**Hand-over note: visit to the flight research laboratory**

The laboratory wants a remotely piloted, fixed-wing research aircraft with side-force surfaces, so that it can move sideways without banking. Tests too risky for a crewed aircraft will be flown on it. Their own workshop assembles, repairs and re-equips the aircraft, so ordinary tools must do. They need three a year. It is a middle-priced product: losing one must not end a programme.

**Flight**
- Payload 24.5 kg, counting instruments and any trim mass; at least 4 litres of room for instruments, with 24 V supply.
- Empty mass 52 kg. The catapult takes 102 kg at most.
- Four hours at 110 km/h with full payload; full control travel up to 150 km/h; 4 g in manoeuvres.
- A forward television picture for the pilot.

**Launch and landing**
- Their catapult pulls 7.5 g. Its carriage takes four round, flanged studs under the belly: waist 20 mm and 8 mm high, flanges 32 mm, 14 mm overall. It pushes the rear pair, 44 mm apart, and hooks down the front pair, 84 mm apart and 353 mm further forward. It steadies the wing's underside 1,020 mm out on each side.
- There is no runway. The aircraft lands on its belly on grass, and the engine, propeller and camera must survive. A cheap part may be replaced after each flight.

**Transport and field**
- Rigged span up to 4 m. For the road it goes on a trailer bed of 3.3 × 1.4 m, with 1.4 m of height.
- Summer airfields up to 35 °C, with dust, dew and spilt petrol. Leaked fuel must not collect inside.

**Safety**
- The engine must stop if the radio link or the electric supply fails, and from a switch that ground crew can reach from outside.

**Design reasoning**

## What the brief loads the aircraft with

Positions are y aft from the nose and z up, in mm.

- **Launch:** 102 kg × 7.5 g = 7.5 kN, pushed in under the belly.
- **Manoeuvre:** 102 kg × 4 g = 4.0 kN of lift. Each wing panel takes about 1.8 kN at 0.76 m from its root, or 1.4 kN m; I use 1.5.
- **Fuel:** I assume a lift-to-drag ratio of 6, because engine and side-force surfaces stand in the air. Then 1,000 N / 6 × 30.6 m/s = 5.1 kW. At 60% propeller efficiency and 0.6 kg/kWh that burns 5.1 kg/h, so four hours need 20.4 kg.
- **Air pressure at 150 km/h:** 1.06 kPa.

## Where the propeller survives a belly landing

A 640 mm propeller on the nose, at the camera's height of z 457, would reach down to z 137. The skid's sole is at z 282, so a landing would break any blade that points down. It would also spoil the picture.

A pusher between twin booms needs booms more than 320 mm out. The fixed centre section would grow from 288 mm to over 640 mm wide, with two booms to join.

I put the engine on top of the wing, behind a deep pod, with one boom passing under the propeller. The blades clear the boom by over 40 mm. The price is a thrust line 265 mm above the centre of mass, which the tailplane trims at −3°.

The engine is a bought 220 cm³ flat twin: 13.4 kW at 7,000 rpm, or 18 N m. It stands on four rubber mounts, with a catch bolt in case one tears. Its exhaust stubs turn up and outboard, away from the blades.

## Side force without roll

One surface above the pod would push about 0.45 m above the centre of mass and roll the aircraft. A second one below has nearly the same lever the other way. The upper one sits tight on wing and cowl and can't turn whole, so both have hinged flaps.

The lower one meets the ground first. Retracting it would take room from the tank, so it breaks away instead. Its 20 mm square spruce spar has a 10 mm hole drilled fore and aft:

- Landing: section modulus 10 × 20² / 6 = 667 mm³. At 70 MPa it snaps at 47 N m, about 160 N at the tip.
- Flight: sideways it bears about 80 N m. At 150 km/h, with a lift coefficient of 1, it sees 88 N × 0.15 m = 13 N m.

## A wing that comes off for the trailer

A one-piece wing of 3,630 mm doesn't fit a 3.3 m bed. Two panels slide 400 mm on to a box joiner and are held by one screw each.

| Place | Section | Moment | Bending stress |
|---|---|---|---|
| Root | joiner 40 × 55 × 3 | 1.5 kN m | 192 MPa |
| Joiner's end | main spar 45 × 60 × 2.3 | 0.8 kN m | 110 MPa |
| Main spar's end | tip spar 40 × 40 × 1.2 | 0.3 kN m | 130 MPa |

The joiner is 7075-T6; 6061-T6, yielding at about 275 MPa, suffices for the spars.

## Catapult loads into a thin shell

The push acts 295 mm below the centre of mass, a moment of 2.2 kN m. Weight and engine thrust take off about 0.4 kN m. Over the 353 mm between the pairs, the hooks hold the front down with about 5 kN.

The front studs therefore sit in a closed plywood ring, 25 mm thick with an 18 mm doubler on each face. That gives 61 mm of bonded edge on the skin. The rear studs pass through an ash block into an ash keel board, which also sets the frames' stations.

## Keeping the balance as fuel burns

Wing tanks would need fuel joints at every rigging. One 35.7-litre tank lies in the pod, from y 570 to 1162, as near the balance point as the rear frame allows. It holds 25.5 kg.

The rear engine needs weight in the nose. With an estimated 55.9 kg at y 1252 and 12.4 kg of ballast at y 279, the dry aircraft balances at y 1075, or 33% of the mean chord. Fuel at y 855 brings it to y 1015, 21%. With 24.5 kg of instruments at y 470, 21.6 kg of fuel and no plates it lies at y 980, 14%. My limits are 12 to 35%. Three plates come out for each 4 kg of instruments.

## Torque at each control

All surfaces move ±20°. I assume a hinge-moment coefficient of 0.25 at full travel and 150 km/h.

| Control | Needed | Servo, rated |
|---|---|---|
| Aileron, each | 1.1 N m | 6 N m |
| Elevator, both halves | 1.9 N m | 6 N m |
| Rudder | 1.9 N m | 6 N m |
| Side-force flap, each | 0.5 N m | 6 N m |

One type of servo serves all six. At its 8 N m peak, the 45 mm arm puts up to 189 N on a pushrod at full travel, and an 8 mm flap rod sees 80 MPa clear of its pin hole; the stress at the hole is still to be worked out. A small servo works the throttle by cable: 0.5 N m on 20 mm gives 25 N.

## What three aircraft a year allow

Injection moulds are out. Laid-up glass-epoxy skins would be lighter, but cost hours in the mould for each piece. I formed ABS over plugs instead, and accepted the mass. But the aircraft is 3.9 kg too heavy, and petrol attacks ABS. All formed ABS pieces, cowl and covers too, must therefore be laid up in glass-epoxy after all, at the price of those hours; a lay-up that saves the 3.9 kg has to be worked out, and the ballast with it.

| Pieces | Material | Process |
|---|---|---|
| Pod, nose, wing and tail skins, cowl | ABS | vacuum-formed, trimmed by router |
| Cores | foam | routed |
| Controls, fin root, ventral fin, tips of wing, fin and tailplane | cedar | routed |
| Frames, spine, trays | plywood | routed |
| Keel board, skid, shoe, spool block | ash | routed |
| Upper surface's socket | beech | routed |
| Hinge strips, breakaway spar | spruce | routed; sawn |
| Spars, fin post | aluminium 6061-T6 | sawn tube |
| Joiner | aluminium 7075-T6 | sawn, milled |
| Catapult spools | stainless steel 304 | turned |
| Ballast plates | stainless steel 304, for the compass above | laser-cut |
| Tank, bought whole | HDPE | formed, welded, leak-tested |
| Small housings | PA12 | powder-printed |
| Circuit boards | FR4 | etched, soldered |

Formed shells have 2° of draft at their rims. Most inside corners are at least 3.2 mm in plywood, 5 mm in trimmed skins and 9 mm in foam; corners that take a square edge are relieved.

## Wires, fuel lines and the stop circuit

A 300 W alternator and a 24 V, 2.4 Ah battery each feed the master relay through a diode. Each servo has its own fuse. The boards are bare in the model; their relays, diodes and fuses aren't in it yet. The loom runs over the tank, and leads to the tail pass through a conduit in the boom.

A relay that is closed at rest earths the magneto, so lost power stops the engine; the autopilot lets it drop when the link fails. The outside stop switch earths the magneto on its own lead. The switches sit in a box outside the skin, away from fuel vapour.

Fuel goes in and out through a self-sealing belly coupling. Each bay round the tank has a drain. The boom, open to them through the rear frame's windows, has none and needs one behind the spool block.

## Building it and getting back in

Frames go on the keel board first, then spine, joiner and engine. The pod halves close round them and are bonded to the wing's centre section. The tank slides in from the front, followed by the tail and the nose.

Twelve M5 screws release the nose. The equipment rack then draws out aft, and the tank forward. A hatch opens on fuses and plugs, and a side cover on the lower flap's servo.

## Check against the brief

| Target | Verdict |
|---|---|
| Sideways flight, television picture | To be tested |
| Payload 24.5 kg | To be tested |
| Instruments 4 litres, 24 V | Room met: 214 × 136 × 161 mm, about 4.7 litres, clear of 12 ballast plates with their bolts, the screw heads above and the battery's lead; a socket in the bay is wired for 24 V at up to 2 A, but the power board still needs its parts |
| Empty 52 kg | **Missed:** estimated 55.9 kg |
| Take-off 102 kg | Not shown: 55.9 (estimated) + 24.5 + 21.6 kg of fuel = 102 kg, with nothing to spare. The tank holds 25.5 kg, so fuel must be metered in to suit the weighed mass |
| Four hours at 110 km/h | To be tested; 21.6 kg / 5.1 kg/h = 4.2 h |
| Control to 150 km/h, 4 g | To be tested; figures above |
| Catapult | Studs met: waist 20 × 8, flanges 32, 14 overall, pairs 44 and 84 apart at 353; wing pads at 1,020; 7.5 g to be tested |
| Belly landing | To be tested |
| Span 4 m | Met: 3,630 mm |
| Trailer | Met: 2,935 long (limit 3,300), 1,214 over the tailplane and 1,243 high (limits 1,400); the wing panels, 1,687 × 572, stand beside the pod |
| Heat, dew, spilt fuel | **Missed** for petrol, which attacks the ABS skins and can collect in the boom until that has its drain; heat, dew and dust to be tested; air filter, sealed control servos and drains round the tank fitted |
| Engine stop | To be tested |
| Three a year, workshop tools | Three a year not shown: the hours of lay-up must be worked out. Tools met for the screwed and bonded joints, with hexagon keys, spanners and glue; the tank's halves need plastic welding, so it is bought ready welded and leak-tested, and replaced whole; its supplier is still to be found |
| Middle price | Not costed; parts and hours must be priced before release |

Weak spots that stay open:
- It must never fly with an empty nose, and each aircraft is weighed and balanced first; the crew's loading table has yet to be written.
- Ordinary instruments won't reach 24.5 kg in the bay's volume; trim mass must make up the rest, and its place be worked out.
- Each landing costs a lower surface, which the brief allows only if it is cheap.
- The ventral fin's sole lies 49 mm below the skid's, so it takes the tail's touch; that load on peg and boom needs a sum.
- Thinned exhaust still crosses the propeller disc; a ground run must show how the blades bear it.

## Skins too heavy, and soft to petrol

The model that follows still has the ABS skins, and they hold up its release.

design.py (build123d, millimetres) builds the pieces and their assembly, and ends with product, the parts list, where each made piece names the folder of its shop programs. Its other words: bodies: what moves as one, the first standing still; joins: how the copies of a body hold; joints: a tree, each at 0 in the pose drawn; loops: pins that close a linkage; couples: gears, screws, belts and cables; cables: drawn only; order: each copy with the way it comes from, and how far; show: about six seconds of the product at work; carries: the load of its use; yearly: how many are made in a year; spec: the ratings, loads, sizes and flows of such a product; drives: what moves each axis; tools: tool points with their payload; balances: it walks, flies, swims or balances. Part 1 of 5:

FILE: design.py
"""XBQM-106 Teleplane: a remotely piloted pod-and-boom pusher with side-force surfaces. x to port, y aft, z up."""

import math
from bisect import bisect
from collections import namedtuple
from functools import cache
from itertools import accumulate

from build123d import *


BOND = 0.15  # glue line
SEAM = 0.09  # half the glue line where trimmed skins butt
SADDLE_BOND = 0.2  # glue line round the wing, where it takes up the scatter of the formed skins
ROUTER_R = 3.2  # inside corners of routed plywood
TRIM_R = 5  # inside corners of trimmed skins
CORE_R = 10.5  # inside corners of routed foam
DRAFT = 2  # of the formed shells, at their rims

# Hull. A row is a section from keel to crest: keel y, keel z, crest y, crest z, half width, where it is widest, fullness below and above.
HULL_WALL = 2
NOSE_JOINT = 770
HULL = (
    (10, 451, 10, 463, 6, 0.5, 2, 2),
    (14, 443, 14, 474, 16, 0.46, 2, 2),
    (26, 433, 26, 495, 30, 0.41, 2.05, 2),
    (52, 421, 52, 526, 47, 0.38, 2.1, 2.05),
    (102, 406, 102, 570, 67, 0.37, 2.25, 2.1),
    (182, 389, 182, 622, 87, 0.38, 2.45, 2.2),
    (300, 371, 300, 682, 106, 0.39, 2.7, 2.35),
    (450, 354, 450, 739, 119, 0.41, 2.9, 2.55),
    (610, 341, 610, 784, 125, 0.425, 3.1, 2.8),
    (720, 334, 720, 807, 127, 0.433, 3.2, 2.95),
    (790, 331, 790, 819, 127, 0.435, 3.2, 3.1),
    (860, 329, 895, 832, 127, 0.433, 3.2, 3.35),
    (930, 328, 1040, 840, 127, 0.42, 3.2, 3.6),
    (985, 328, 1195, 836, 126, 0.39, 3.1, 3.4),
    (1030, 328, 1290, 795, 125, 0.35, 3, 2.6),
    (1065, 328, 1290, 718, 123, 0.34, 2.9, 2.2),
    (1105, 328, 1275, 632, 120, 0.36, 2.8, 2.05),
    (1160, 328, 1285, 558, 113, 0.41, 2.6, 2),
    (1250, 329, 1345, 514, 103, 0.46, 2.4, 2),
    (1420, 333, 1470, 497, 91, 0.5, 2.2, 2),
    (1700, 341, 1700, 491, 79, 0.5, 2.1, 2),
    (2070, 352, 2070, 484, 66, 0.5, 2, 2),
    (2430, 361, 2430, 476, 55, 0.5, 2, 2),
    (2680, 367, 2680, 470, 48, 0.5, 2, 2),
    (2800, 372, 2800, 467, 43, 0.5, 2, 2),
    (2875, 382, 2875, 462, 36, 0.5, 2, 2),
    (2920, 397, 2920, 452, 25, 0.5, 2, 2),
    (2940, 411, 2940, 439, 13, 0.5, 2, 2),
    (2945, 419, 2945, 431, 6, 0.5, 2, 2),
)
NOSE_ROWS, POD_ROWS = (0, 10), (9, 28)
LIP_END = 915  # the pod's top runs on to the wing this far
LENS_Z, LENS_PORT = 457, 18  # for the nose camera; cooling air enters round the lens and sweeps the hull from front to rear
NOSE_SCREW_Z, SKID_SCREW_X = (450, 580, 700, 752, 792), 16  # twelve M5 round the nose joint, 170 N each at 4 g
HATCH_AT, HATCH_TILT, HATCH_LENGTH, HATCH_WALL, HATCH_GAP = (330, 648), 15, 400, 1.5, 0.3  # over the fuses and plugs
HATCH_LAP, HATCH_SCREW_X, HATCH_SCREW_Y, HATCH_SAG, HATCH_ROWS = (45, 12), 30, (341, 681), (0.33, 0.21), (5, 10)  # sag: of the crown over a nut plate
ACCESS_Y, ACCESS_Z, ACCESS_R, ACCESS_LAP = (1084, 1162), (385, 560), 12, (44, 12)  # an opening to port, for the lower flap's servo and the fuel hoses
ACCESS_SCREW_Y, ACCESS_SCREW_Z, ACCESS_SAG = (1061, 1196), (420, 520), (0.1, 0, 0.1, 0.2)  # its cover laps the skin as the hatch does
VENT_AT, FILL_AT, VENT_HOLE = (88, 1128), (88, 1156), 12  # fuel is pumped in through the belly until it runs from the vent, and out the same way
DRAIN, NOSE_DRAIN, FRAME_DRAIN, POD_DRAINS = 6, (16, 725), (16, 797), ((30, 1015), (30, 1150))  # through the belly of each bay round the tank
PROBE_Y, PROBE_Z, PROBE_LENGTH, PROBE_D, PROBE_WALL, PROBE_IN, PROBE_OFF, PROBE_BEND = 730, 450, 185, 5, 1, 7, 16, 12
STATIC_PORT, STATIC_PORT_AT, PROBE_BOSS, PROBE_ELBOW = 1, 32, 18, (12, 7.5)
BARB, BARB_BORE, AIR_HOSE = (5, 5.8, 12), 2.5, 7  # shank, ridge and length, for silicone hose of 4 bore
TIP_CONE, TIP_HEAD, TIP_SHANK = (1.5, 5), 8, (2.8, 6)  # plugs the static probe
PANEL_Y, PANEL_Z, PANEL_SIZE, PANEL_T, SWITCH_PITCH = 824, 408, (96, 56), 3, 24
SWITCH_BOX, BOX_TAPER, BOX_WALL, BOX_SCREWS = 17, 4, 3, 79  # the box's height keeps the switches outside the skin, and so out of the tank's bay
LEAD_BUSH_Y = 798  # their leads pass the skin in a bush, potted with fuel-proof sealant

# Cowl, in the plane of its rim: y, half width, height, fullness. It ends at the firewall, and the engine stands in the open air behind it.
COWL_NOSE, COWL_TILT, COWL_LENGTH, COWL_WALL = (995, 839), 6, 200, 1.5
COWL = tuple((y, -w, y, w, h, 0.5, n, n) for y, w, h, n in (
    (0, 8, 8, 2), (3, 24, 26, 2.1), (12, 45, 52, 2.3), (32, 68, 82, 2.6), (70, 86, 111, 3), (125, 98, 135, 3.2), (200, 105, 154, 3.3), (240, 106, 160, 3.3)))
INLET_AT, INLET_SIZE = (38, 40), (34, 28)
COWL_SCREW_ANGLES, COWL_SPARE = (20, 60, 120, 160), 0.15  # the heads stand on the thickest wall that forming gives

# Flying surfaces. A station is: place along the span, leading edge, chord, thickness as a share of the chord.
Panel = namedtuple("Panel", "stations camber")
SKIN = 1.2
EDGE = 1  # half the thickness of a trailing edge
SPAN, CENTRE, TIP_X, RIB = 3630, 144, 1765, 12
WING_Y, WING_Z, INCIDENCE = 868, 795, 2
WING = Panel(((CENTRE, 0, 572, 0.15), (TIP_X, 100, 396, 0.15)), 0.02)  # NACA 2415
CENTRE_WING = Panel(((-CENTRE, *WING.stations[0][1:]), WING.stations[0]), WING.camber)
TAIL_Y, TAIL_Z, TAIL_HALF, TAIL_TIP = 2478, 738, 585, 22
TAIL_INCIDENCE = -3  # about the elevator's hinge; it trims the full payload in the nose and the high thrust line
TAIL = Panel(((-TAIL_HALF, 92, 245, 0.12), (0, 0, 370, 0.12), (TAIL_HALF, 92, 245, 0.12)), 0)
FIN_Y, FIN_Z, FIN_HEIGHT, FIN_TIP = 2245, 530, 470, 34
FIN = Panel(((0, 0, 660, 0.075), (FIN_HEIGHT, 428, 265, 0.1)), 0)
UPPER_Y, UPPER_Z, UPPER_HEIGHT, UPPER_SWEEP, UPPER_CHORD = 845, 830, 407, 20, 295
UPPER = Panel(((0, 0, UPPER_CHORD, 0.12), (UPPER_HEIGHT, UPPER_HEIGHT * math.tan(math.radians(UPPER_SWEEP)), UPPER_CHORD, 0.12)), 0)
UPPER_FOOT = ((1.5, -10), (6, 70), (14, 146), (62, 157), (94, 184), (118, 226), (131, 280))  # its root follows pod, wing and cowl
LOWER_Y, LOWER_Z, LOWER_HEIGHT, LOWER_CHORD = 903, 304, 298, 276  # it breaks away at touchdown, and a new one is fitted for the next flight
FLAP_GAP, DOG_T = 6, 8  # vane and flap stand 8 and 14 clear of the shoe, so that they swing 4 degrees, past the spar's breaking point, before they touch it
LOWER = Panel(((0, 0, LOWER_CHORD, 0.12), (LOWER_HEIGHT, 0, LOWER_CHORD, 0.12)), 0)
END_PLATE = 6
FIN_EYE = (58, 160)  # a tube through the fin, for a tie-down rope
PAD_X, PAD_Y, PAD_WIDTH, PAD_WALL = 1020, (132, 350), 40, 2

# Controls: their panel, the two ends of the hinge line as (span, chord), the hinges' places, and slots for horn and balance arm.
Control = namedtuple("Control", "panel root tip hinges slots")
THROW, END_GAP = 20, 2
AILERON = Control(WING, (1102, 447), (TIP_X - END_GAP, 416), (45, 345, 620), (163, 228))
ELEVATOR = Control(TAIL, (38, 272), (TAIL_HALF - END_GAP, 272), (105, 310, 510), (74,))
RUDDER = Control(FIN, (END_GAP, 507), (FIN_HEIGHT - END_GAP, 605), (35, 260, 430), (85,))
UPPER_FLAP = Control(UPPER, *((x, 212 + x * math.tan(math.radians(UPPER_SWEEP))) for x in (142, UPPER_HEIGHT - END_GAP)), (75, 235), ())  # hinged flaps
LOWER_FLAP = Control(LOWER, (FLAP_GAP + DOG_T, 199), (LOWER_HEIGHT - END_GAP, 199), (40, 245), ())
SHROUD, COVE, STRIP = 7, 15, 18  # ahead of a hinge line: the skins' edge, the hinge strip, and the strip's width
HINGE_D, HINGE_HOLE, HINGE_KNUCKLE, HINGE_REACH, HINGE_NOTCH = 4.8, 5, 7, (32, 28), (12, 6)
Rod = namedtuple("Rod", "d bend leg")
TORQUE_ROD, ELEVATOR_ROD, ROD_LEG_AT, ROD_NOTCH = Rod(8, 12, 36), Rod(6, 9, 42), 24, (36, 12)
HORN, HORN_SLOT, TONGUE = 4, (12, 44), (10.5, 6.5)
BALANCE_AT, BALANCE = (-35, -52), (18, 16)  # a part balance only: the geared servo and its short link hold the aileron against flutter

# Servo and linkage, about the output shaft (x) in the arm's plane
SERVO_X, SERVO_Y, SERVO_T, SHAFT_D, SHAFT_END = (-68, -8), (-49.5, 16.5), 26, 8, 4
SERVO_HOLES = [(x, y) for x in (-60, -20) for y in (-42, 9)]
SERVO_SOCKET_Y, SERVO_SOCKET, SERVO_PLUG = -24, 7, (10.5, 17, 18)  # an M8 socket beside the shaft; its angled plug's diameter, height and tail
ARM, LINK, BALL_W, LINK_SHANK, PUSHROD = 45, 135, 7, 21, 110
COVER, COVER_MID, COVER_T, COVER_SCREWS, SERVO_FRAME, SERVO_WINDOW = 110, (-31, -17), 2, 92, 9, 86
COUPLING, COUPLING_FROM = (18, 26), -6
CROSS_PIN, SHAFT_PIN_X, ROD_PIN_X, PIN_SLOT = (3, 16), -1, 14, (3.05, 11)  # 8 N m puts 1 kN on each end of a pin
FLAP_SERVO_X = {UPPER_FLAP: -52, LOWER_FLAP: -92}
FORK_Z, FORK, FORK_COLLAR, FORK_SLOT = 313, (26, 15.5), (30, 23), (10.2, 15)  # the lower torque rod's foot: diameters and lengths, and its slot's width and depth
DOG_TONGUE, DOG_REACH, DOG_PEG, DOG_PEGS = (-8, 11, 10), 5, (6, 17), (0, 34)  # the tongue's front, rear and width, and how far it stands in the slot
FORK_WAY = (6, 20, 40)  # the tongue's way out of the fork, at any angle of the flap: half widths at its ends, and its length
SERVO_PLATE = 6

# Spars and their holes
SPAR_Y, SPAR_Z, SPAR, SPAR_END = 1065, 797, (45, 60, 2.3, 4.5), 1020  # width, height, wall, corner
JOINER, JOINER_REACH, JOINER_BOLT_X, WING_SCREW_X = (40, 55, 3, 4), 400, 65, 520
JOINER_SKIM, JOINER_LEAD_IN = 0.5, 1.5  # its four faces are milled to size, and its ends chamfered
SLEEVE_D, NUT_PLATE = 13, (25, 12, 8)
TIP_SPAR, TIP_SPAR_X, TIP_SPAR_Z = (40, 40, 1.2, 3), (940, 1740), 795
SMALL_SPAR = (20, 20, 2, 3.5)
TAIL_SPAR_Y, TAIL_SPAR_Z, TAIL_SPAR_HALF = 2675, 734, 540
UPPER_SPAR_AT, UPPER_SPAR_X, UPPER_LOCK_X = 106, (-50, 385), -25
LOWER_SPAR_AT, LOWER_SPAR_X, LOWER_LOCK_X = 83, (-57, 263), -17
BREAK_Z, BREAK_HOLE = 306, 10  # the lower spar, of spruce, snaps here at 47 N m fore and aft (160 N at the tip); it bears 80 N m sideways, and flight gives 13
POST_Y, POST_Z, POST, POST_HOLE = 2700, (380, 900), (22, 3), 22.2  # 135 MPa with 100 N m from full rudder and uneven tail lift
PEG_Z, PEG, PEG_HOLE = (310, 420), (15.88, 1.5), 16  # stands in the post's bore and holds the ventral fin
TAIL_BLOCK, TAIL_BLOCK_Z = (120, 31.7, 27), 736  # ties the tailplane's spar and hinge strip to the post
PIN_AT, PIN, PLUG_AT, PLUG_D = (1290, 787), (12, 28), (1135, 793), 16
RIB_HOLES = ((940, 800, 44), (1215, 790, 30))
CORE_WINDOWS = ((200, 380), (420, 600), (640, 820), (860, 980), (1340, 1520), (1560, 1720))
RISER_Y, RISER_D, GROOVE, TAIL_GROOVE = 2580, 14, 22, 36
DECK_Y, DECK_TOP, DECK_RAMP, DECK_DRAIN = (1260, 1425), 788, (60, 40), (120, 1202, 12)  # stiffens the centre section under the engine

# Skid, shoe, fin root and ventral fin. A level is: z, front, rear, half width.
SKID = ((282, 655, 896, 24), (286, 615, 898, 33), (297, 575, 900, 40), (320, 538, 900, 46), (358, 505, 900, 52))
SKID_STEP, SKID_TAIL, SKID_SEAT = 812, 11, 296
SHOE_Y, SHOE_HALF, SHOE_Z, SHOE_HEAD = (815, 1285), 45, (312, 345), (124, 80)
# Launch at 7.5 g: the carriage pushes the rear spools with 7.5 kN, 295 under the centre of mass. Against the 2 kN m that would rear the aircraft up,
# its hooks hold the front spools down with 5 kN, and it bears under the rear ones with 6 kN.
SPOOLS = [(side * x, y) for x, y in ((42, 845), (22, 1198)) for side in (1, -1)]
SPOOL, SPOOL_NUT = (32, 14, 16, 20), (24, 2.5, 16, 14)  # flange, height, shank, waist; the nut's flange and its thickness, barrel and its length
FIN_ROOT = ((448, 1960, 2925, 36), (480, 2110, 2916, 31), (498, 2180, 2910, 27.5), (514, 2222, 2906, 25.6), (FIN_Z, FIN_Y, FIN_Y + FIN.stations[0][2], 24.8))
VENTRAL_T, VENTRAL_NOSE, VENTRAL_TAIL = 24, 110, 60
VENTRAL = ((2060, 2790, 376), (2185, 2778, 228))  # front, rear, z at two levels
VENTRAL_SOLE = (233, 266)

# Frames, each by its rear face and thickness
NOSE_FORMER, NOSE_BULKHEAD, SPIGOT, NOSE_FRAME = (200, 6), (555, 12), (NOSE_JOINT, 25), (NOSE_JOINT + 9, 9)
MAIN_FRAME, REAR_FRAME, FIREWALL = (SPAR_Y - JOINER[0] / 2, 12), (1180, 12), (1192, 12)
LAUNCH_T, DOUBLER_T, DOUBLER_TOP, NUT_SEAT, LAUNCH_WINDOW = 25, 18, 520, 32, (110, 768, 803, 15)
LAUNCH_FRAME = (SPOOLS[0][1] + LAUNCH_T / 2, LAUNCH_T)  # with its doublers it leads the front spools' 5 kN into the skin, at 13 MPa
FRONT_DOUBLER, REAR_DOUBLER = (LAUNCH_FRAME[0] - LAUNCH_T, DOUBLER_T), (LAUNCH_FRAME[0] + DOUBLER_T, DOUBLER_T)
SPOOL_BLOCK = (REAR_FRAME[0] + 36, 36)
BOOM_FORMERS, FORMER_T, POST_FORMER = (1560, 2050, 2480), 6, (POST_Y + 20, 40)
SPINE_T, SPINE_FLANGE, SPINE_KNEE, SPINE_GROOVE = 9, 26, ((1180, 455), (1262, 640)), 6  # the spine backs the boom's seams, and triples its stiffness in pitch
SPINE_WINDOWS, SPINE_TENON, FORMER_TENON = ((1260, 1390), (1415, 1535), (1580, 1790), (1820, 2025), (2070, 2250), (2275, 2455)), 36, 24
SHOULDER_Z, MAIN_HEAD, REAR_HEAD, FIREWALL_Z = 750, (98, 826), (38, 900), (760.6, 814)
TANK_PLAY, LOOM_WAY = 2, (134, 748)  # the frames hold the tank all round, but for a way on top for loom and hoses
KEEL_Y, KEEL_Z, KEEL_T, KEEL_HALF, KEEL_NECK, KEEL_SOCKET = (680, 1235), 352, 18, 60, 50, 10  # main and rear frame sit in notches, on a neck
KEEL_TONGUE = (48, 12)  # the frames ahead of them are threaded on a tongue, so that their floors keep their whole depth
CONDUIT, CONDUIT_AT, CONDUIT_Y = (20, 1.5), (28, 418), (1165, 2495)
ELBOW, ELBOW_SOCKET, ELBOW_TOP, ELBOW_NOTCH = (20, 2.5), 10, 469.5, (54, 425)  # joins the conduit to the riser in the fin
SOCKET_X, SOCKET_T, CHEEK_T = -10, 28, 6
INSERT = (10, 10, 7.5)  # M5: length, over the wood thread, pilot

# Tank of 35.7 litres; it is full at 34.6, which is 25.5 kg of petrol mix, and the other 3 % take a warm-up of 30 K
TANK, TANK_AT, TANK_R, TANK_WALL, TANK_DRAFT = (592, 356, 102), (866, 552), (62, 55), 3, 3  # it reaches back to the rear frame, as near the balance point as the pod allows
TANK_STEP = (86, 92, 20)  # over the lower flap's servo: length, height and inside radius
BUNG_Y, BUNG_X, BUNG_D, BAFFLE_T = {1: 650, -1: 1000}, 38, 24, 3  # the filler to port, the pickup to starboard
FLOOR_DIP, VENT_DIP, VENT_BLEED, VENT_LOOP_Z = TANK[1] - 10, 18, 0.6, 786
STRAP, STRAP_Y, TANK_PAD, TANK_PAD_Y = (25, 1.2), 700, (96, 40, 6), (700, 930)  # the strap's buckle lies bare once the nose is off
REAR_PAD_Z, FRONT_PAD_Z = (555, 645), (500, 650)  # the rear frame takes the fuel's 2 kN at launch, and the rack plate its 1 kN on landing
REAR_WINDOWS = ((120, 460, 515, 25), (120, 685, 715, 12))  # below and above those pads

# Engine and propeller
THRUST_Z, PROP_Y, PROP_D, PROP_HUB, PROP_ANGLE = 865, 1520, 640, (84, 36), 34
PROP_PCD, PROP_PILOT, CRUSH_PLATE = 50, 20, (80, 6)
MOUNT, MOUNT_AT, MOUNT_SEAT, ENGINE_PLATE, ENGINE_BOLTS = (30, 30, 20), (60, 58), (19, 4), (150, 146, 6), 64
CATCH_AT, CATCH_SLEEVE, CATCH_PLAY = (35, 925), (6.4, 10, 40), 4  # a bolt that holds the engine if a mount tears
AIR_WINDOW, AIR_WINDOW_X = (40, 828, 902, 12), 64  # the air from the cowl's inlets leaves on to the cylinders' roots
ENGINE_Y = FIREWALL[0] + MOUNT[1] + ENGINE_PLATE[2]
CYLINDER_Y, CARB_Y, FILTER, THROTTLE_Z, THROTTLE, IDLE = 1322, 1310, (70, 978, 1045), 938, 75, 45
THROTTLE_SERVO_AT, THROTTLE_SERVO, THROTTLE_ARM, REGULATOR_AT, FIREWALL_HOLES = (-6, 928), (20, 40.4, 49.5, 10), 20, (0, 780), (98, 792, 22)
SERVO_ARM_Y, THROTTLE_ARM_Y = FIREWALL[0] + 15.1, CARB_Y - 20.2
SHEATH_D, CABLE_POST, CABLE_POSTS = 3, (10, 7), ((-30, SERVO_ARM_Y + 1, 946), (-42, THROTTLE_ARM_Y - 1.5, 955))  # they clamp the throttle cable's sheath

# Equipment rack in the nose
RACK_T, TRAY_T, PAYLOAD_TRAY_T, PAYLOAD_TRAY_Z, EQUIPMENT_TRAY_Z, TRAY_HALF, TENON = 9, 9, 15, 415, 570, 84, (34, 44)
LOWER_DECK, UPPER_DECK = PAYLOAD_TRAY_Z + PAYLOAD_TRAY_T, EQUIPMENT_TRAY_Z + TRAY_T
TRAY_TONGUE, LIP, LIP_PLAY = 46, (15, 16), 0.3  # the payload tray's tongue slides in under two lips of the nose former, which hold it down with 400 N at launch
RACK_SCREWS = [(side * x, z) for x, z in ((40, 375), (100, LOWER_DECK), (78, 672)) for side in (-1, 1)]  # the middle pair, beside the payload tray, holds it at launch
FRONT_PLATE, FRONT_PLATE_HALF = (231, 9), 70
PAYLOAD_Y, PAYLOAD_BOLTS = 470, (144, 110)  # four M6 into the payload, in a bay of 7.5 litres: 324 long, 140 high and up to 168 wide
BALLAST, BALLAST_SHOULDER, BALLAST_COUNT = (140, 134, 8), (48, 528), 12  # plates of 1 kg at the bay's front, 13 at most, on bolts of the stack's length
BALLAST_BOLTS, BALLAST_SLEEVE = [(side * 58, z) for z in (448, 516) for side in (1, -1)], (6.4, 10, FRONT_PLATE[1])
PAYLOAD_SOCKET_AT, BATTERY_WAY = (-62, 284), (TRAY_HALF, 400)
LOOM_NOTCH = (92, 726)  # in the bulkhead's top, under the hatch: the only opening between the electrics and the tank's bay
Unit = namedtuple("Unit", "at size")
CAMERA = Unit((0, 150), (56, 130, 54))
TRANSMITTER, HEAT_SINK = Unit((0, 525), (96, 66, 28)), (12, 8, 2, 25)  # on the front plate; fins, their pitch, thickness and height: 36 K at 20 W
BATTERY, BATTERY_EARS = Unit((0, 391), (172, 115, 24)), (184, 80)  # under the payload tray
RECEIVER, AIR_DATA, GYRO = Unit((-60, 338), (46, 54, 22)), Unit((60, 338), (46, 54, 22)), Unit((0, 342), (68, 68, 80))
UNIT_SCREW_PITCH, AERIAL, AERIAL_AT, AERIAL_FOOT = 36, 80, (1805, 372), (20, 20, 12)  # the transmitter's aerial stands in the boom, 1.4 m from the receiver's
POWER_BOARD, AUTOPILOT_BOARD = Unit((0, 432), (150, 104, 1.6)), Unit((0, 270), (76, 70, 1.6))
BOARD_HOLE_INSET, MIDDLE_SUPPORT, SPACER, PLUG_SCREWS = 5, 24, 8, 47.1  # the last: between the lock screws of a D-sub 25
SERVO_LEADS = ("starboard aileron", "throttle", "upper flap", "lower flap", "rudder", "elevator", "port aileron")  # they share one screw-locked plug
LOOM, LANE = ("ignition", *SERVO_LEADS, "alternator"), 6  # from starboard to port
POWER_SOCKETS = {"switches": (-57, 43), "ignition": (-40, 43), "servos": (0, 43), "alternator": (56, 43),  # on the power board, from its middle
                 "battery": (68, 10), "payload": (-58, -45), "transmitter": (-41, -45), "autopilot": (-12, -45)}
AUTOPILOT_SOCKETS = {"power board": (0, 28), "gyro": (-31, 0), "receiver": (-16, -28), "air data": (0, -28), "telemetry": (16, -28)}


# ---------------------------------------------------------------- hull and cowl forms

LOW = (Align.CENTER, Align.CENTER, Align.MIN)
HIGH = (Align.CENTER, Align.CENTER, Align.MAX)
ALONG_X = (0, 90, 0)


def eased(rows, first, last, between=4):
    """Rows on curves that pass through the given ones and never overshoot them."""
    steps = [math.hypot((b[0] - a[0] + b[2] - a[2]) / 2, max(abs(b[k] - a[k]) for k in (1, 3, 4))) for a, b in zip(rows, rows[1:])]
    rates = [[(v - u) / h for u, v in zip(a, b)] for a, b, h in zip(rows, rows[1:], steps)]
    slopes = [rates[0], *([2 * p * q / (p + q) if p * q > 0 else 0 for p, q in zip(a, b)] for a, b in zip(rates, rates[1:])), rates[-1]]
    out = []
    for k in range(first, last):
        for t in (i / between for i in range(between)):
            out.append([(1 + 2 * t) * (1 - t) ** 2 * a + t * (1 - t) ** 2 * steps[k] * p + t * t * (3 - 2 * t) * b + t * t * (t - 1) * steps[k] * q
                        for a, b, p, q in zip(rows[k], rows[k + 1], slopes[k], slopes[k + 1])])
    return [*out, list(rows[last])]


def arch(row, count=24):
    """Points at even steps round half a section, from keel to crest; both ends lie 1 past the middle plane."""
    y0, z0, y1, z1, half, widest, below, above = row
    length, fine = math.hypot(y1 - y0, z1 - z0), []
    for k in range(-150, 151):
        c, s, n = math.cos(k * math.pi / 300), math.sin(k * math.pi / 300), above if k > 0 else below
        r = (abs(c) ** n + abs(s) ** n) ** (-1 / n)
        fine.append(((half + 1) * r * c - 1, widest + r * s * ((1 - widest if k > 0 else widest) - math.tan(math.radians(DRAFT)) * half * r * c / length)))
    run = [0, *accumulate(math.hypot(b[0] - a[0], (b[1] - a[1]) * length) for a, b in zip(fine, fine[1:]))]
    points = []
    for s in (run[-1] * k / count for k in range(count + 1)):
        i = min(bisect(run, s), len(run) - 1)
        x, t = (a + (b - a) * (s - run[i - 1]) / (run[i] - run[i - 1]) for a, b in zip(fine[i - 1], fine[i]))
        points.append(Vector(x, y0 + (y1 - y0) * t, z0 + (z1 - z0) * t))
    return points


def straights(*corners):
    return [Edge.make_line(a, b) for a, b in zip(corners, corners[1:])]


def rate(points, k):
    """The direction of a row of points at its k-th."""
    if k in (0, len(points) - 1):
        a, b, c = points[:3] if k == 0 else points[:-4:-1]
        return (b * 4 - a * 3 - c) * (0.5 if k == 0 else -0.5)
    return (points[k + 1] - points[k - 1]) * 0.5


@cache
def lines(rows, first, last):
    """The lofting lines of a body: each section's points with their outward normals."""
    grid = [arch(row) for row in eased(rows, first, last)]
    stringers = list(zip(*grid))
    return [[(p, rate(stringers[j], i).cross(rate(ring, j)).normalized()) for j, p in enumerate(ring)] for i, ring in enumerate(grid)]


@cache
def half_body(rows, span, inset=0.0, skirt=7):
    """The solid on the +x side of the middle plane, inset from the outer skin, with a skirt past that plane."""
    rings, wires = lines(rows, *span), []
    for i, ring in enumerate(rings):
        points = [p - n * inset for p, n in ring]
        if i in (0, len(rings) - 1):
            points = [Vector(p.X, points[len(points) // 2].Y, p.Z) for p in points]
        step = sum((b - a).length for a, b in zip(points, points[1:])) / (len(points) - 1)
        lean = (ring[-1][0] - ring[0][0]).normalized() * math.tan(math.radians(DRAFT))
        curve = Edge.make_spline(points, [(lean + Vector(1, 0, 0)) * step, (lean - Vector(1, 0, 0)) * step], parameters=list(range(len(points))), scale=False)
        hem = [points[-1], *(Vector(-skirt, p.Y, p.Z) + lean * way * skirt for p, way in ((points[-1], 1), (points[0], -1))), points[0]]
        wires.append(Wire([curve, *straights(*hem)]))
    return Solid.make_loft(wires)


def skin_of(solid):
    """The sculpted face of a half body."""
    return max(solid.faces(), key=lambda face: face.position_at(0.5, 0.5).X)


def seat(solid, start, way, flip=False):
    """The plane that touches a half body where a line first meets it; flip gives the same on the other side."""
    point, normal = min(skin_of(solid).find_intersection_points(Axis(start, way)), key=lambda hit: (hit[0] - Vector(start)).length)
    normal = -normal if normal.dot(Vector(way)) > 0 else normal
    side = -1 if flip else 1
    return Plane((side * point.X, point.Y, point.Z), z_dir=(side * normal.X, normal.Y, normal.Z))


def girth(face, y, count=48):
    """Points (x, z) round a skin's face where the station y cuts it."""
    cut = Wire(face.intersect(Plane.XZ.offset(-y)).edges())
    return [(p.X, p.Z) for p in (cut.position_at(k / count) for k in range(count + 1))]


@cache
def hull_girth(y, span=POD_ROWS, shave=0.0):
    """The closed outline that a frame has at y."""
    side = sorted((points := girth(skin_of(half_body(HULL, span, HULL_WALL + BOND)), y), points[::-1]), key=lambda run: run[0][1])[0]
    side = [(0, side[0][1] + 0.05), *[(x - shave, z) for x, z in side[1:-1]], (0, side[-1][1] - 0.05)]
    return Wire([Edge.make_spline([Vector(way * x, z) for x, z in side[::way]], parameters=list(range(len(side)))) for way in (1, -1)])


def nose_girth(y):
    return hull_girth(y, NOSE_ROWS)


def bevelled(outline, y, thickness):
    """A frame's blank, whose edge follows the skin from its rear face to its front face."""
    return Solid.make_loft([outline(y), Pos(0, 0, thickness) * outline(y - thickness)], True)


@cache
def hull_saddle(span, gap=BOND):
    """Both sides of the hull in one solid, with a glue line round them: what a fairing is hollowed by."""
    wires = []
    for i, ring in enumerate(rings := lines(HULL, *span)):
        side = [p + n * gap for p, n in ring]
        side = [Vector(p.X, side[0].Y, p.Z) for p in side] if i in (0, len(rings) - 1) else side
        round_ = [Vector(-p.X, p.Y, p.Z) for p in side[12:0:-1]] + [Vector(0, side[0].Y, side[0].Z)] + side[1:-1] + [Vector(0, side[-1].Y, side[-1].Z)] + [Vector(-p.X, p.Y, p.Z) for p in side[-2:12:-1]]
        wires.append(Wire([Edge.make_spline(round_, periodic=True, parameters=list(range(len(round_) + 1)))]))
    return Solid.make_loft(wires)


BELLY_ROWS, BOOM_ROWS = (6, 20), (20, 28)


# ---------------------------------------------------------------- aerofoil forms


def station(panel, x):
    """Leading edge, chord, thickness and the leading edge's sweep at x along the span."""
    k = min(max(bisect([s[0] for s in panel.stations], x), 1), len(panel.stations) - 1)
    (x0, e0, c0, t0), (x1, e1, c1, t1) = panel.stations[k - 1:k + 1]
    f = (x - x0) / (x1 - x0)
    return e0 + (e1 - e0) * f, c0 + (c1 - c0) * f, c0 * t0 + (c1 * t1 - c0 * t0) * f, (e1 - e0) / (x1 - x0)


def half_thickness(u):
    """NACA four-digit thickness, at the square root u of the share of the chord."""
    return 5 * (0.2969 * u - 0.126 * u ** 2 - 0.3516 * u ** 4 + 0.2843 * u ** 6 - 0.1036 * u ** 8)


def foil(panel, x, u, inset=0.0):
    """A point of the section at x: u runs from -1 at the lower trailing edge over 0 at the nose to 1 at the upper one."""
    edge, chord, thick, sweep = station(panel, x)

    def outer(u):
        s = u * u
        camber = panel.camber * (s * (0.8 - s) / 0.16 if s < 0.4 else (1 - s) * (0.2 + s) / 0.36)
        return edge + s * chord, camber * chord + (thick * half_thickness(abs(u)) + EDGE * s) * math.copysign(1, u)

    (y, z), (ya, za), (yb, zb) = outer(u), outer(u - 1e-5), outer(u + 1e-5)
    step = math.hypot(yb - ya, zb - za)
    ny, nz = (za - zb) / step, (yb - ya) / step
    depth = inset * math.hypot(1, ny * sweep)
    return Vector(x, y - depth * ny, z - depth * nz)


def surface_z(panel, x, y, side):
    edge, chord, *_ = station(panel, x)
    return foil(panel, x, side * math.sqrt((y - edge) / chord)).Z


def foil_curve(panel, x, start, end, inset=0.0, count=28):
    return Edge.make_spline([foil(panel, x, start + (end - start) * k / count, inset) for k in range(count + 1)], parameters=list(range(count + 1)))


def on_chord(panel, x, inset, outside, inside, level=0.0):
    """The u between the two given at which the inset section crosses a level."""
    for _ in range(40):
        mid = (outside + inside) / 2
        outside, inside = (outside, mid) if (foil(panel, x, mid, inset).Z - level) * inside > 0 else (mid, inside)
    return inside


def closed(curve):
    return Wire([curve, Edge.make_line(curve @ 1, curve @ 0)])


def skin_blank(panel, side, outer=0.0, inner=SKIN):
    """One side's skin, from the chord plane at the nose back to that plane at the trailing edge."""
    places, rings = [s[0] for s in panel.stations], []
    for x in (places[0] + SEAM, *places[1:-1], places[-1] - SEAM):
        out, inn = (foil_curve(panel, x, *(on_chord(panel, x, d, end * side, 0.5 * side, side * SEAM) for end in (-0.1, 1.1)), d) for d in (outer, inner))
        rings.append(Wire([out, Edge.make_line(out @ 1, inn @ 1), inn, Edge.make_line(inn @ 0, out @ 0)]))
    return Solid.make_loft(rings, True)


def core_section(panel, x, inset=SKIN + BOND, end=0.96):
    return closed(foil_curve(panel, x, -end, end, inset, 56))


def core_blank(panel, root=None):
    places = [s[0] for s in panel.stations]
    return Solid.make_loft([core_section(panel, x) for x in (places[0] if root is None else root, *places[1:])], True)


def starboard(panel):
    return Panel(tuple((-x, *rest) for x, *rest in panel.stations[::-1]), panel.camber)


def tip_form(panel, length):
    """A rounded tip that carries the panel's last section on; it stands on that section, along z."""
    x0, wires = panel.stations[-1][0], []
    for angle in (0, 16, 32, 46, 58, 68, 76):
        rise, slim = length * math.sin(math.radians(angle)) / math.sin(math.radians(76)), math.cos(math.radians(angle))
        edge, chord, thick, _ = station(panel, x0 + rise)
        back = 0.3 * length * (1 - slim)
        chord = min(edge + chord, sum(station(panel, x0)[:2])) - edge
        flat = (0, edge + back, chord - back, thick * slim / (chord - back))
        wires.append(Pos(0, 0, rise) * Plane.YZ.to_local_coords(closed(foil_curve(Panel((flat, (1, *flat[1:])), panel.camber), 0, -1, 1, count=40))))
    return Solid.make_loft(wires)


def teardrop(z, front, rear, half, tail):
    """A streamlined outline at height z, with a blunt end of that half width."""
    us = [k / 16 - 1 for k in range(33)]
    return closed(Edge.make_spline([Vector(math.copysign(2 * (half - 0.3 * tail) * half_thickness(abs(u)) + tail * u * u, u), front + (rear - front) * u * u, z) for u in us], parameters=list(range(33))))


def rake(control):
    return math.atan2(control.tip[1] - control.root[1], control.tip[0] - control.root[0])


def hinge_y(control, x):
    return control.root[1] + (abs(x) - control.root[0]) * math.tan(rake(control))


def control_length(control):
    return math.dist(control.root, control.tip)


def nose_radius(control, end):
    return (surface_z(control.panel, *end, 1) - surface_z(control.panel, *end, -1)) / 2


def control_chord(control, end):
    edge, chord, *_ = station(control.panel, end[0])
    return edge + chord - end[1]


def control_corners(control):
    """Where a control's trailing edge begins and ends, seen from its hinge line."""
    way = Vector(math.sin(rake(control)), math.cos(rake(control)))
    return way * control_chord(control, control.root), way * control_chord(control, control.tip) + Vector(control_length(control), 0)


def control_blank(control):
    """A round nose on the hinge line (x) and flat flanks to the trailing edge, longer than the control."""
    (a, b), length, wires = control_corners(control), control_length(control), []
    for x in (-8, max(b.X, length) + 8):
        r = nose_radius(control, control.root) + (nose_radius(control, control.tip) - nose_radius(control, control.root)) * x / length
        chord = a.Y + (b.Y - a.Y) * (x - a.X) / (b.X - a.X) + 2
        lean = math.asin((r - EDGE) / chord)
        top, bottom = (Vector(x, r * math.sin(lean), way * r * math.cos(lean)) for way in (1, -1))
        wires.append(Wire([Edge.make_three_point_arc(bottom, Vector(x, -r, 0), top), *straights(top, (x, chord, 0.75 * EDGE), (x, chord, -0.75 * EDGE), bottom)]))
    return Solid.make_loft(wires, True)


# ---------------------------------------------------------------- where things lie


def station_at(y):
    """A frame's place: its rear face at y, its own x and y along the aircraft's x and z."""
    return Location(Plane.XZ.offset(-y))


AT_LEVEL_WING = Pos(0, WING_Y, WING_Z)
PITCHED = Rot(-INCIDENCE, 0, 0)
AT_WING = AT_LEVEL_WING * PITCHED
AT_LEVEL_TAIL = Pos(0, TAIL_Y, TAIL_Z)
TRIMMED = Pos(0, ELEVATOR.root[1], 0) * Rot(-TAIL_INCIDENCE, 0, 0) * Pos(0, -ELEVATOR.root[1], 0)
AT_TAIL = AT_LEVEL_TAIL * TRIMMED
AT_HATCH = Pos(0, *HATCH_AT) * Rot(HATCH_TILT, 0, 0)
AT_FIN = Location(Plane((0, FIN_Y, FIN_Z), x_dir=(0, 0, 1), z_dir=(-1, 0, 0)))
AT_UPPER = Location(Plane((0, UPPER_Y, UPPER_Z), x_dir=(0, 0, 1), z_dir=(-1, 0, 0)))
AT_LOWER = Location(Plane((0, LOWER_Y, LOWER_Z), x_dir=(0, 0, -1), z_dir=(1, 0, 0)))
AT_COWL = Pos(0, *COWL_NOSE) * Rot(-COWL_TILT, 0, 0) * Rot(0, -90, 0)
AT_ENGINE = Location(Plane((0, ENGINE_Y, THRUST_Z), x_dir=(1, 0, 0), z_dir=(0, 1, 0)))  # its z points aft, its y down
AT_PROP = Location(Plane((0, PROP_Y - PROP_HUB[1] / 2, THRUST_Z), x_dir=(1, 0, 0), z_dir=(0, 1, 0))) * Rot(0, 0, PROP_ANGLE)
FLIP = Rot(0, 180, 0)
SIDES = (1, -1)


def point(place, *xyz):
    return (place * Pos(*xyz)).position


def direction(place, *xyz):
    return point(place, *xyz) - place.position


def hinge_place(at, control, side=1, level=False):
    """x along the hinge line from the control's root, y to its trailing edge, or level for the parts that stand still."""
    ends = [(side * x, y, (surface_z(control.panel, x, y, 1) + surface_z(control.panel, x, y, -1)) / 2) for x, y in (control.root, control.tip)]
    root, tip = (point(at, *end) for end in ends)
    along = (tip - root).normalized()
    aft = Vector(0, 1, 0) if level else point(at, ends[0][0], ends[0][1] + control_chord(control, control.root), 0) - root
    return Location(Plane(root, x_dir=along, z_dir=along.cross(aft)))


Hinged = namedtuple("Hinged", "control at side face")  # face: the side of the control that its horn is on
HINGED = {
    "port aileron": Hinged(AILERON, AT_WING, 1, -1), "starboard aileron": Hinged(AILERON, AT_WING, -1, 1),
    "elevator": Hinged(ELEVATOR, AT_TAIL, 1, -1), "rudder": Hinged(RUDDER, AT_FIN, 1, -1), "starboard elevator": Hinged(ELEVATOR, AT_TAIL, -1, 1),
    "upper flap": Hinged(UPPER_FLAP, AT_UPPER, 1, 1), "lower flap": Hinged(LOWER_FLAP, AT_LOWER, 1, -1),
}
MOVING = {name: hinge_place(h.at, h.control, h.side) for name, h in HINGED.items()}
STILL = {name: hinge_place(h.at, h.control, h.side, True) for name, h in HINGED.items()}
LINKED, DIRECT = ("port aileron", "starboard aileron", "elevator", "rudder"), ("upper flap", "lower flap")


def servo_place(name):
    """The servo lies one link ahead of the horn, tilted so that its cover is flush with the skin."""
    (control, at, side, face), hinge = HINGED[name], MOVING[name]
    edges = []
    for y in (COVER_MID[1] - COVER / 2 + 12 - LINK, COVER_MID[1] + COVER / 2 - 12 - LINK):
        spot = (at.inverse() * hinge * Pos(control.slots[0] + COVER_MID[0], y, 0)).position
        edges.append((hinge.inverse() * at * Pos(spot.X, spot.Y, surface_z(control.panel, abs(spot.X), spot.Y, -1))).position)
    tilt = math.atan2(edges[1].Z - edges[0].Z, edges[1].Y - edges[0].Y)
    rise = edges[0].Z + (-LINK - edges[0].Y) * math.tan(tilt) - face * (SERVO_T / 2 + COVER_T)
    return hinge * Pos(control.slots[0], -math.sqrt(LINK ** 2 - rise ** 2), rise) * Rot(math.degrees(tilt), 0, 0)


SERVO_AT = {name: servo_place(name) for name in LINKED} | {name: MOVING[name] * Pos(FLAP_SERVO_X[HINGED[name].control], 0, 0) for name in DIRECT}
SERVO_AT |= {name: SERVO_AT[name] * Rot(180, 0, 0) for name in DIRECT}  # their cases point aft


def bay(name, at):
    """Where a servo's cover lies in the plan of a piece that is placed at `at`."""
    place = at.inverse() * SERVO_AT[name] * Pos(*COVER_MID, HINGED[name].face * (SERVO_T - SERVO_FRAME) / 2)
    along = direction(place, 1, 0, 0)
    return Location((place.position.X, place.position.Y, 0), math.degrees(math.atan2(along.Y, along.X)))


# ---------------------------------------------------------------- fuselage shells and cowl

NOSE, POD = half_body(HULL, NOSE_ROWS), half_body(HULL, POD_ROWS)
JOINT_SCREW_Y = NOSE_JOINT - SPIGOT[1] / 2
NOSE_SEATS = [seat(NOSE, (200, JOINT_SCREW_Y, z), (-1, 0, 0), side < 0) for side in SIDES for z in NOSE_SCREW_Z]
HATCH_SEATS = [seat(NOSE, (HATCH_SCREW_X, y, 900), (0, 0, -1), side < 0) for side in SIDES for y in HATCH_SCREW_Y]
VENT_SEAT, FILL_SEAT = (seat(POD, (*at, 200), (0, 0, 1)) for at in (VENT_AT, FILL_AT))
ACCESS_SEATS = [seat(POD, (200, y, z), (-1, 0, 0)) for y in ACCESS_SCREW_Y for z in ACCESS_SCREW_Z]
LEAD_SEAT = seat(POD, (200, LEAD_BUSH_Y, PANEL_Z), (-1, 0, 0), flip=True)
PROBE_SEAT = seat(NOSE, (200, PROBE_Y, PROBE_Z), (-1, 0, 0))
PROBE_X = PROBE_SEAT.origin.X
LOWER_SPAR_Y, LOWER_ROD_Y = LOWER_Y + LOWER_SPAR_AT, LOWER_Y + LOWER_FLAP.root[1]


def sided(planes, side):
    return [plane for plane in planes if plane.origin.X * side >= 0]


def nose_holes(side):
    """Each hole as its mouth, diameter and depth."""
    holes = [(plane.offset(1), 5.5, 8) for plane in sided(NOSE_SEATS + HATCH_SEATS, side)]
    holes += [(Plane((side * SKID_SCREW_X, JOINT_SCREW_Y, 326), z_dir=(0, 0, -1)), 5.5, 16), (Plane((side * (PROBE_X + 3), PROBE_Y, PROBE_Z), z_dir=(side, 0, 0)), PROBE_D + 0.1, 10)]
    holes += [(Plane((*NOSE_DRAIN, 326), z_dir=(0, 0, -1)), DRAIN, 16)] * (side > 0)
    return holes + [(Plane((0, HULL[0][0] - 1, LENS_Z), z_dir=(0, -1, 0)), LENS_PORT, 9)]


def pod_holes(side):
    below = [(0, LOWER_SPAR_Y, 324, 30), (0, LOWER_ROD_Y, 324, FORK_COLLAR[0] + 2), (0, POST_Y, 364, PEG_HOLE + 1)]
    below += [(x, y, 324, d) for places, d in ((SPOOLS, SPOOL[2] + 1), ((FRAME_DRAIN, *POD_DRAINS), DRAIN)) for x, y in places if x * side > 0]
    above = [(0, POST_Y, 473, POST[0] + 1), (0, RISER_Y, 476, ELBOW[0] + 1)]
    holes = [(Plane((x, y, z), z_dir=(0, 0, way)), d, 16) for way, row in ((-1, below), (1, above)) for x, y, z, d in row]
    return holes + [(plane.offset(1), d, 8) for planes, d in (((VENT_SEAT, FILL_SEAT, LEAD_SEAT), VENT_HOLE), (ACCESS_SEATS, 5.5)) for plane in sided(planes, side)]


def nose_cutouts():
    """The opening under the hatch, seen from the side."""
    with BuildSketch() as cutouts:
        with Locations(Location(HATCH_AT, HATCH_TILT) * Pos(*HATCH_LAP)):
            RectangleRounded(HATCH_LENGTH - 2 * HATCH_LAP[0], 120, 11, align=Align.MIN)
    return cutouts.sketch


ACCESS_MIDDLE, ACCESS_SIZE = zip(*[((low + high) / 2, high - low) for low, high in (ACCESS_Y, ACCESS_Z)])

def pod_cutouts(side):
    """The saddle that the wing is bonded into and, to port, the opening under the access cover; seen from the side."""
    wing = Plane.YZ.to_local_coords(AT_WING * foil_curve(CENTRE_WING, 0, -1, math.sqrt((LIP_END - WING_Y) / WING.stations[0][2]), -SADDLE_BOND, 40))
    with BuildSketch() as cutouts:
        with BuildLine():
            add(wing)
            Polyline(wing @ 1, ((wing @ 1).X + 60, 890), ((wing @ 0).X, 890), wing @ 0)
        make_face()
        if side > 0:
            with Locations(ACCESS_MIDDLE):
                RectangleRounded(*ACCESS_SIZE, ACCESS_R)
    return cutouts.sketch


def shell(rows, span, wall, start, end, side=1, rim=SEAM):
    """Half a thin body between two stations."""
    with BuildPart() as half:
        add(half_body(rows, span))
        with Locations((rim, start, -500)):
            Box(300, end - start, 1500, align=Align.MIN, mode=Mode.INTERSECT)
        add(half_body(rows, span, wall), mode=Mode.SUBTRACT)
        if side < 0:
            mirror(about=Plane.YZ, mode=Mode.REPLACE)
    return half.part


def drill(holes):
    return [Solid.make_cylinder(d / 2, depth, plane.offset(-depth)) for plane, d, depth in holes]


def nose_shell(side):
    blank, cutouts = shell(HULL, NOSE_ROWS, HULL_WALL, 0, NOSE_JOINT - 0.5, side), nose_cutouts()
    with BuildPart() as nose:
        add(blank)
        extrude(Plane.YZ * cutouts, 200, both=True, mode=Mode.SUBTRACT)
        add(drill(nose_holes(side)), mode=Mode.SUBTRACT)
    return nose.part


def pod_shell(side):
    blank, cutouts = shell(HULL, POD_ROWS, HULL_WALL, NOSE_JOINT, 3000, side, 0), pod_cutouts(side)
    with BuildPart() as pod:
        add(blank)
        extrude(Plane.YZ * cutouts, 200, both=True, mode=Mode.SUBTRACT)
        add(drill(pod_holes(side)), mode=Mode.SUBTRACT)
    return pod.part


def make_port_nose_shell():
    return nose_shell(1)


def make_starboard_nose_shell():
    return nose_shell(-1)


def make_port_pod_shell():
    return pod_shell(1)


def make_starboard_pod_shell():
    return pod_shell(-1)


def hatch_form(gap, beyond=0):
    """The nose's crown, `gap` outside its skin."""
    hull = AT_HATCH.inverse() * hull_saddle(HATCH_ROWS, gap)
    with BuildPart() as crown:
        add(hull)
        with Locations((0, -beyond, -beyond)):
            Box(300, HATCH_LENGTH + 2 * beyond, 150, align=(Align.CENTER, Align.MIN, Align.MIN), mode=Mode.INTERSECT)
    return crown.part


HATCH_SCREWS = [plane.offset(HATCH_GAP + HATCH_WALL) for plane in HATCH_SEATS]
HATCH_HOLES = [(Plane(AT_HATCH.inverse() * Location(plane.offset(1))), 5.5, 6) for plane in HATCH_SCREWS]


def make_hatch():
    outer, inner = hatch_form(HATCH_GAP + HATCH_WALL), hatch_form(HATCH_GAP, 8)
    with BuildPart() as hatch:
        add(outer)
        add(inner, mode=Mode.SUBTRACT)
        add(drill(HATCH_HOLES), mode=Mode.SUBTRACT)
    return hatch.part


ACCESS_SCREWS = [plane.offset(HATCH_GAP + HATCH_WALL + SEAM / 2) for plane in ACCESS_SEATS]
ACCESS_HOLES, ACCESS_FOOT = [(plane.offset(1), 5.5, 6) for plane in ACCESS_SCREWS], 90


def access_form(gap, beyond=0, draft=0):
    """The pod's port flank, `gap` outside its skin."""
    hull = half_body(HULL, POD_ROWS, -gap)
    with BuildPart() as flank:
        with BuildSketch(Plane.YZ.offset(ACCESS_FOOT - beyond)), Locations(ACCESS_MIDDLE):
            Rectangle(*[size + 2 * (lap + beyond) for size, lap in zip(ACCESS_SIZE, ACCESS_LAP)])
        extrude(amount=60, taper=draft)
        add(hull, mode=Mode.INTERSECT)
    return flank.part


def make_access_cover():
    outer, inner = access_form(HATCH_GAP + HATCH_WALL), access_form(HATCH_GAP, 8)
    with BuildPart() as cover:
        add(outer)
        add([inner, *drill(ACCESS_HOLES)], mode=Mode.SUBTRACT)
    return cover.part


COWL_ROWS = (0, len(COWL) - 1)
COWL_BODY = half_body(COWL, COWL_ROWS)


def cowl_seat(angle):
    """Where a screw goes through the cowl into the firewall's edge, in the cowl's own coordinates."""
    way = Vector(math.cos(math.radians(angle)), 0, math.sin(math.radians(angle)))
    start, inward = Vector(0, FIREWALL[0] - FIREWALL[1] / 2, 830) + way * 300, -way
    return seat(COWL_BODY, point(AT_COWL.inverse(), *start), direction(AT_COWL.inverse(), *inward))


COWL_SEATS = [cowl_seat(angle) for angle in COWL_SCREW_ANGLES]


def cowl_holes():
    return [(plane.offset(1), 3.8, 6) for plane in COWL_SEATS]


def cowl_cutouts():
    """Two air inlets, and a hole for the upper flap's torque rod with its pin; seen from above."""
    with BuildSketch() as cutouts:
        with Locations(*[(INLET_AT[1], side * INLET_AT[0]) for side in SIDES]):
            RectangleRounded(*INLET_SIZE, 9)
        with Locations((point(AT_COWL.inverse() * MOVING["upper flap"], -20, 0, 0).Y, 0)):
            Circle(CROSS_PIN[1] / 2 + 4)
    return cutouts.sketch


def make_cowl():
    blank, cutouts = shell(COWL, COWL_ROWS, COWL_WALL, -10, COWL_LENGTH), cowl_cutouts()
    with BuildPart() as cowl:
        add(blank)
        extrude(Plane.YZ * cutouts, 200, both=True, mode=Mode.SUBTRACT)
        add(drill(cowl_holes()), mode=Mode.SUBTRACT)
    return cowl.part


def make_skid():
    with BuildPart() as skid:
        add(Solid.make_loft([teardrop(*level, SKID_TAIL) for level in SKID]))
        add(hull_saddle(BELLY_ROWS), mode=Mode.SUBTRACT)
        with Locations((0, SKID_STEP, SHOE_Z[0] - 0.5)):  # its tail slides under the shoe
            Box(200, 200, 100, align=(Align.CENTER, Align.MIN, Align.MIN), mode=Mode.SUBTRACT)
        with Locations(*[Plane((side * SKID_SCREW_X, JOINT_SCREW_Y, SKID[0][0]), z_dir=(0, 0, -1)) for side in SIDES]):
            CounterBoreHole(2.75, 5.5, SKID_SEAT - SKID[0][0], 80)
        with Locations(*[(*drain, SKID[0][0]) for drain in (NOSE_DRAIN, FRAME_DRAIN)]):
            Cylinder(DRAIN / 2, 80, align=LOW, mode=Mode.SUBTRACT)
    return skid.part


def lower_socket():
    with BuildSketch() as socket:
        with Locations((0, LOWER_SPAR_Y)):
            RectangleRounded(SMALL_SPAR[0] + 2 * BOND, SMALL_SPAR[1] + 2 * BOND, ROUTER_R)
    return socket.sketch


def shoe_outline():
    """Its round head carries the front spools; the torque rod's bearing opens aft, where the flap's tongue leaves it."""
    socket, (near, far, length) = lower_socket(), FORK_WAY
    with BuildSketch() as way:
        Polygon((near, 0), (far, length), (-far, length), (-near, 0), align=None)
        fillet(way.vertices(), ROUTER_R)
    with BuildSketch() as outline:
        with Locations((0, sum(SHOE_Y) / 2 + 10)):
            RectangleRounded(2 * SHOE_HALF, SHOE_Y[1] - SHOE_Y[0] - 20, 30)
        with Locations((0, SHOE_Y[0] + SHOE_HEAD[1] / 2)):
            RectangleRounded(*SHOE_HEAD, 28)
        fillet(outline.vertices().filter_by(lambda v: abs(abs(v.X) - SHOE_HALF) < 0.01 and v.Y < LOWER_Y), 12)
        add(socket, mode=Mode.SUBTRACT)
        with Locations((0, LOWER_ROD_Y)):
            Circle(FORK[0] / 2 + 0.25, mode=Mode.SUBTRACT)
            add(way.sketch, mode=Mode.SUBTRACT)
        for places, d in ((SPOOLS, SPOOL[2] + 0.2), (POD_DRAINS, DRAIN)):
            with Locations(*places):
                Circle(d / 2, mode=Mode.SUBTRACT)
    return outline.sketch


LOWER_LOCK = Plane((SHOE_HALF, LOWER_SPAR_Y, LOWER_Z - LOWER_LOCK_X), z_dir=(1, 0, 0))
SHOE_HOLES = [(LOWER_LOCK, 4.5, SHOE_HALF - 5)]


def make_keel_shoe():
    outline = shoe_outline()
    with BuildPart() as shoe:
        extrude(Plane.XY.offset(SHOE_Z[0]) * outline, SHOE_Z[1] - SHOE_Z[0])
        add(hull_saddle(BELLY_ROWS), mode=Mode.SUBTRACT)
        add(drill(SHOE_HOLES), mode=Mode.SUBTRACT)
    return shoe.part


def fin_root_form():
    return Solid.make_loft([teardrop(*level, EDGE + 0.5) for level in FIN_ROOT])


def make_fin_root():
    with BuildPart() as root:
        add(fin_root_form())
        add(hull_saddle(BOOM_ROWS), mode=Mode.SUBTRACT)
        for y, d in ((POST_Y, POST_HOLE), (RISER_Y, RISER_D)):
            with Locations((0, y, FIN_Z)):
                Hole(d / 2, 100)
    return root.part


@cache
def keel_z(y):
    return seat(POD, (0.01, y, 200), (0, 0, 1)).origin.Z


def ventral_form():
    """A flat plate with an elliptic nose and a tapered tail; its own x and y are the aircraft's y and z."""
    wires = []
    for front, rear, z in VENTRAL:
        half = VENTRAL_T / 2
        nose = Edge.make_spline([Vector(front + VENTRAL_NOSE * (1 - math.cos(a)), z, half * math.sin(a)) for a in (math.pi * (k / 24 - 0.5) for k in range(25))], parameters=list(range(25)))
        wires.append(Wire([nose, *straights(nose @ 1, (rear - VENTRAL_TAIL, z, half), (rear + 4, z, 2), (rear + 4, z, -2), (rear - VENTRAL_TAIL, z, -half), nose @ 0)]))
    return Solid.make_loft(wires, True)


def ventral_outline():
    (front, rear, top), (foot, heel, _) = VENTRAL
    with BuildSketch() as outline:
        with BuildLine():
            root = Spline(*[(y, keel_z(y) - BOND) for y in (front - 10 + (rear - front + 10) * k / 8 for k in range(9))])
            Polyline(root @ 1, (heel + 2, VENTRAL_SOLE[1]), (foot - 30, VENTRAL_SOLE[0] - 1), root @ 0)
        make_face()
    return outline.sketch


VENTRAL_HOLES = [(Plane((POST_Y, VENTRAL[0][2], 0), z_dir=(0, 1, 0)), PEG_HOLE, VENTRAL[0][2] - PEG_Z[0] + 1)]


def make_ventral_fin():
    outline = ventral_outline()
    with BuildPart() as fin:
        add(ventral_form())
        extrude(outline, 20, both=True, mode=Mode.INTERSECT)
        add(drill(VENTRAL_HOLES), mode=Mode.SUBTRACT)
    return fin.part


PANEL_SEAT = seat(POD, (200, PANEL_Y, PANEL_Z), (-1, 0, 0), flip=True)
AT_PANEL = Location(Plane(PANEL_SEAT.origin, x_dir=PANEL_SEAT.z_dir.cross(Vector(0, 0, 1)), z_dir=PANEL_SEAT.z_dir))


PANEL_TOP = [size - 2 * BOX_TAPER for size in PANEL_SIZE]


def make_switch_box():
    """The dark housing on the starboard side, bonded on the closed skin; a hole at its lowest point drains and airs it."""
    hull = AT_PANEL.inverse() * hull_saddle(BELLY_ROWS)
    with BuildPart() as box:
        with BuildSketch(Plane.XY.offset(SWITCH_BOX)):
            RectangleRounded(*PANEL_TOP, 6)
        extrude(amount=-SWITCH_BOX - 10, taper=-math.degrees(math.atan(BOX_TAPER / SWITCH_BOX)))
        with BuildSketch(Plane.XY.offset(SWITCH_BOX)):
            RectangleRounded(*[size - 2 * BOX_WALL for size in PANEL_TOP], 6 - BOX_WALL)
            with GridLocations(BOX_SCREWS, 1, 2, 1):
                Circle(3.5, mode=Mode.SUBTRACT)
        extrude(amount=-SWITCH_BOX - 10, mode=Mode.SUBTRACT)
        add(hull, mode=Mode.SUBTRACT)
        with Locations((0, 0, SWITCH_BOX)), GridLocations(BOX_SCREWS, 1, 2, 1):
            Hole(1.2, 9)
        with Locations((0, PANEL_SIZE[1] / 2, SWITCH_BOX - 3)):
            Cylinder(1.25, 20, rotation=(90, 0, 0), mode=Mode.SUBTRACT)
    return box.part


def make_switch_panel():
    """The box's lid, with the master and the stop switch."""
    with BuildPart() as panel:
        with BuildSketch():
            RectangleRounded(*PANEL_TOP, 6)
            for pitch, d in ((SWITCH_PITCH, 6.5), (BOX_SCREWS, 3.4)):
                with GridLocations(pitch, 1, 2, 1):
                    Circle(d / 2, mode=Mode.SUBTRACT)
        extrude(amount=PANEL_T)
        chamfer(panel.faces().sort_by(Axis.Z)[-1].outer_wire().edges(), 1)
    return panel.part


PROBE_CORNERS = (-PROBE_IN, 0), (PROBE_OFF, 0), (PROBE_OFF, -PROBE_LENGTH)
STATIC_HOLES = [(Plane((PROBE_OFF, STATIC_PORT_AT - PROBE_LENGTH, PROBE_D / 2)), STATIC_PORT, PROBE_D + 1)]


def make_air_probe():
    """The pitot tube, to port: open to the front."""
    with BuildPart() as probe:
        with BuildLine() as path:
            FilletPolyline(*PROBE_CORNERS, radius=PROBE_BEND)
        with BuildSketch(Plane.YZ.offset(-PROBE_IN)):
            Circle(PROBE_D / 2)
            Circle(PROBE_D / 2 - PROBE_WALL, mode=Mode.SUBTRACT)
        sweep(path=path.line)
    return probe.part


def make_static_probe():
    """To starboard: its front is plugged, and it opens above and below, eight diameters back."""
    return drilled(make_air_probe(), STATIC_HOLES)


def make_probe_tip():
    with BuildPart() as tip:
        Cylinder(PROBE_D / 2, TIP_HEAD, align=LOW)
        chamfer(tip.edges().sort_by(Axis.Z)[-1], (PROBE_D - TIP_CONE[0]) / 2, TIP_CONE[1], reference=tip.faces().sort_by(Axis.Z)[-1])
        Cylinder(TIP_SHANK[0] / 2, TIP_SHANK[1], align=HIGH)
    return tip.part


def barb():
    """A nipple along z, with a ridge behind its tip."""
    shank, ridge, length = BARB
    with BuildPart() as nipple:
        with BuildSketch(Plane.XZ):
            Polygon((BARB_BORE / 2, 0), (shank / 2, 0), (shank / 2, length - 4), (ridge / 2, length - 4), (shank / 2 - 0.2, length), (BARB_BORE / 2, length), align=None)
        revolve(axis=Axis.Z)
    return nipple.part


PROBE_NIPPLE = Pos(PROBE_BOSS / 2, 0, -AIR_HOSE / 2 - 0.5) * Rot(*ALONG_X)
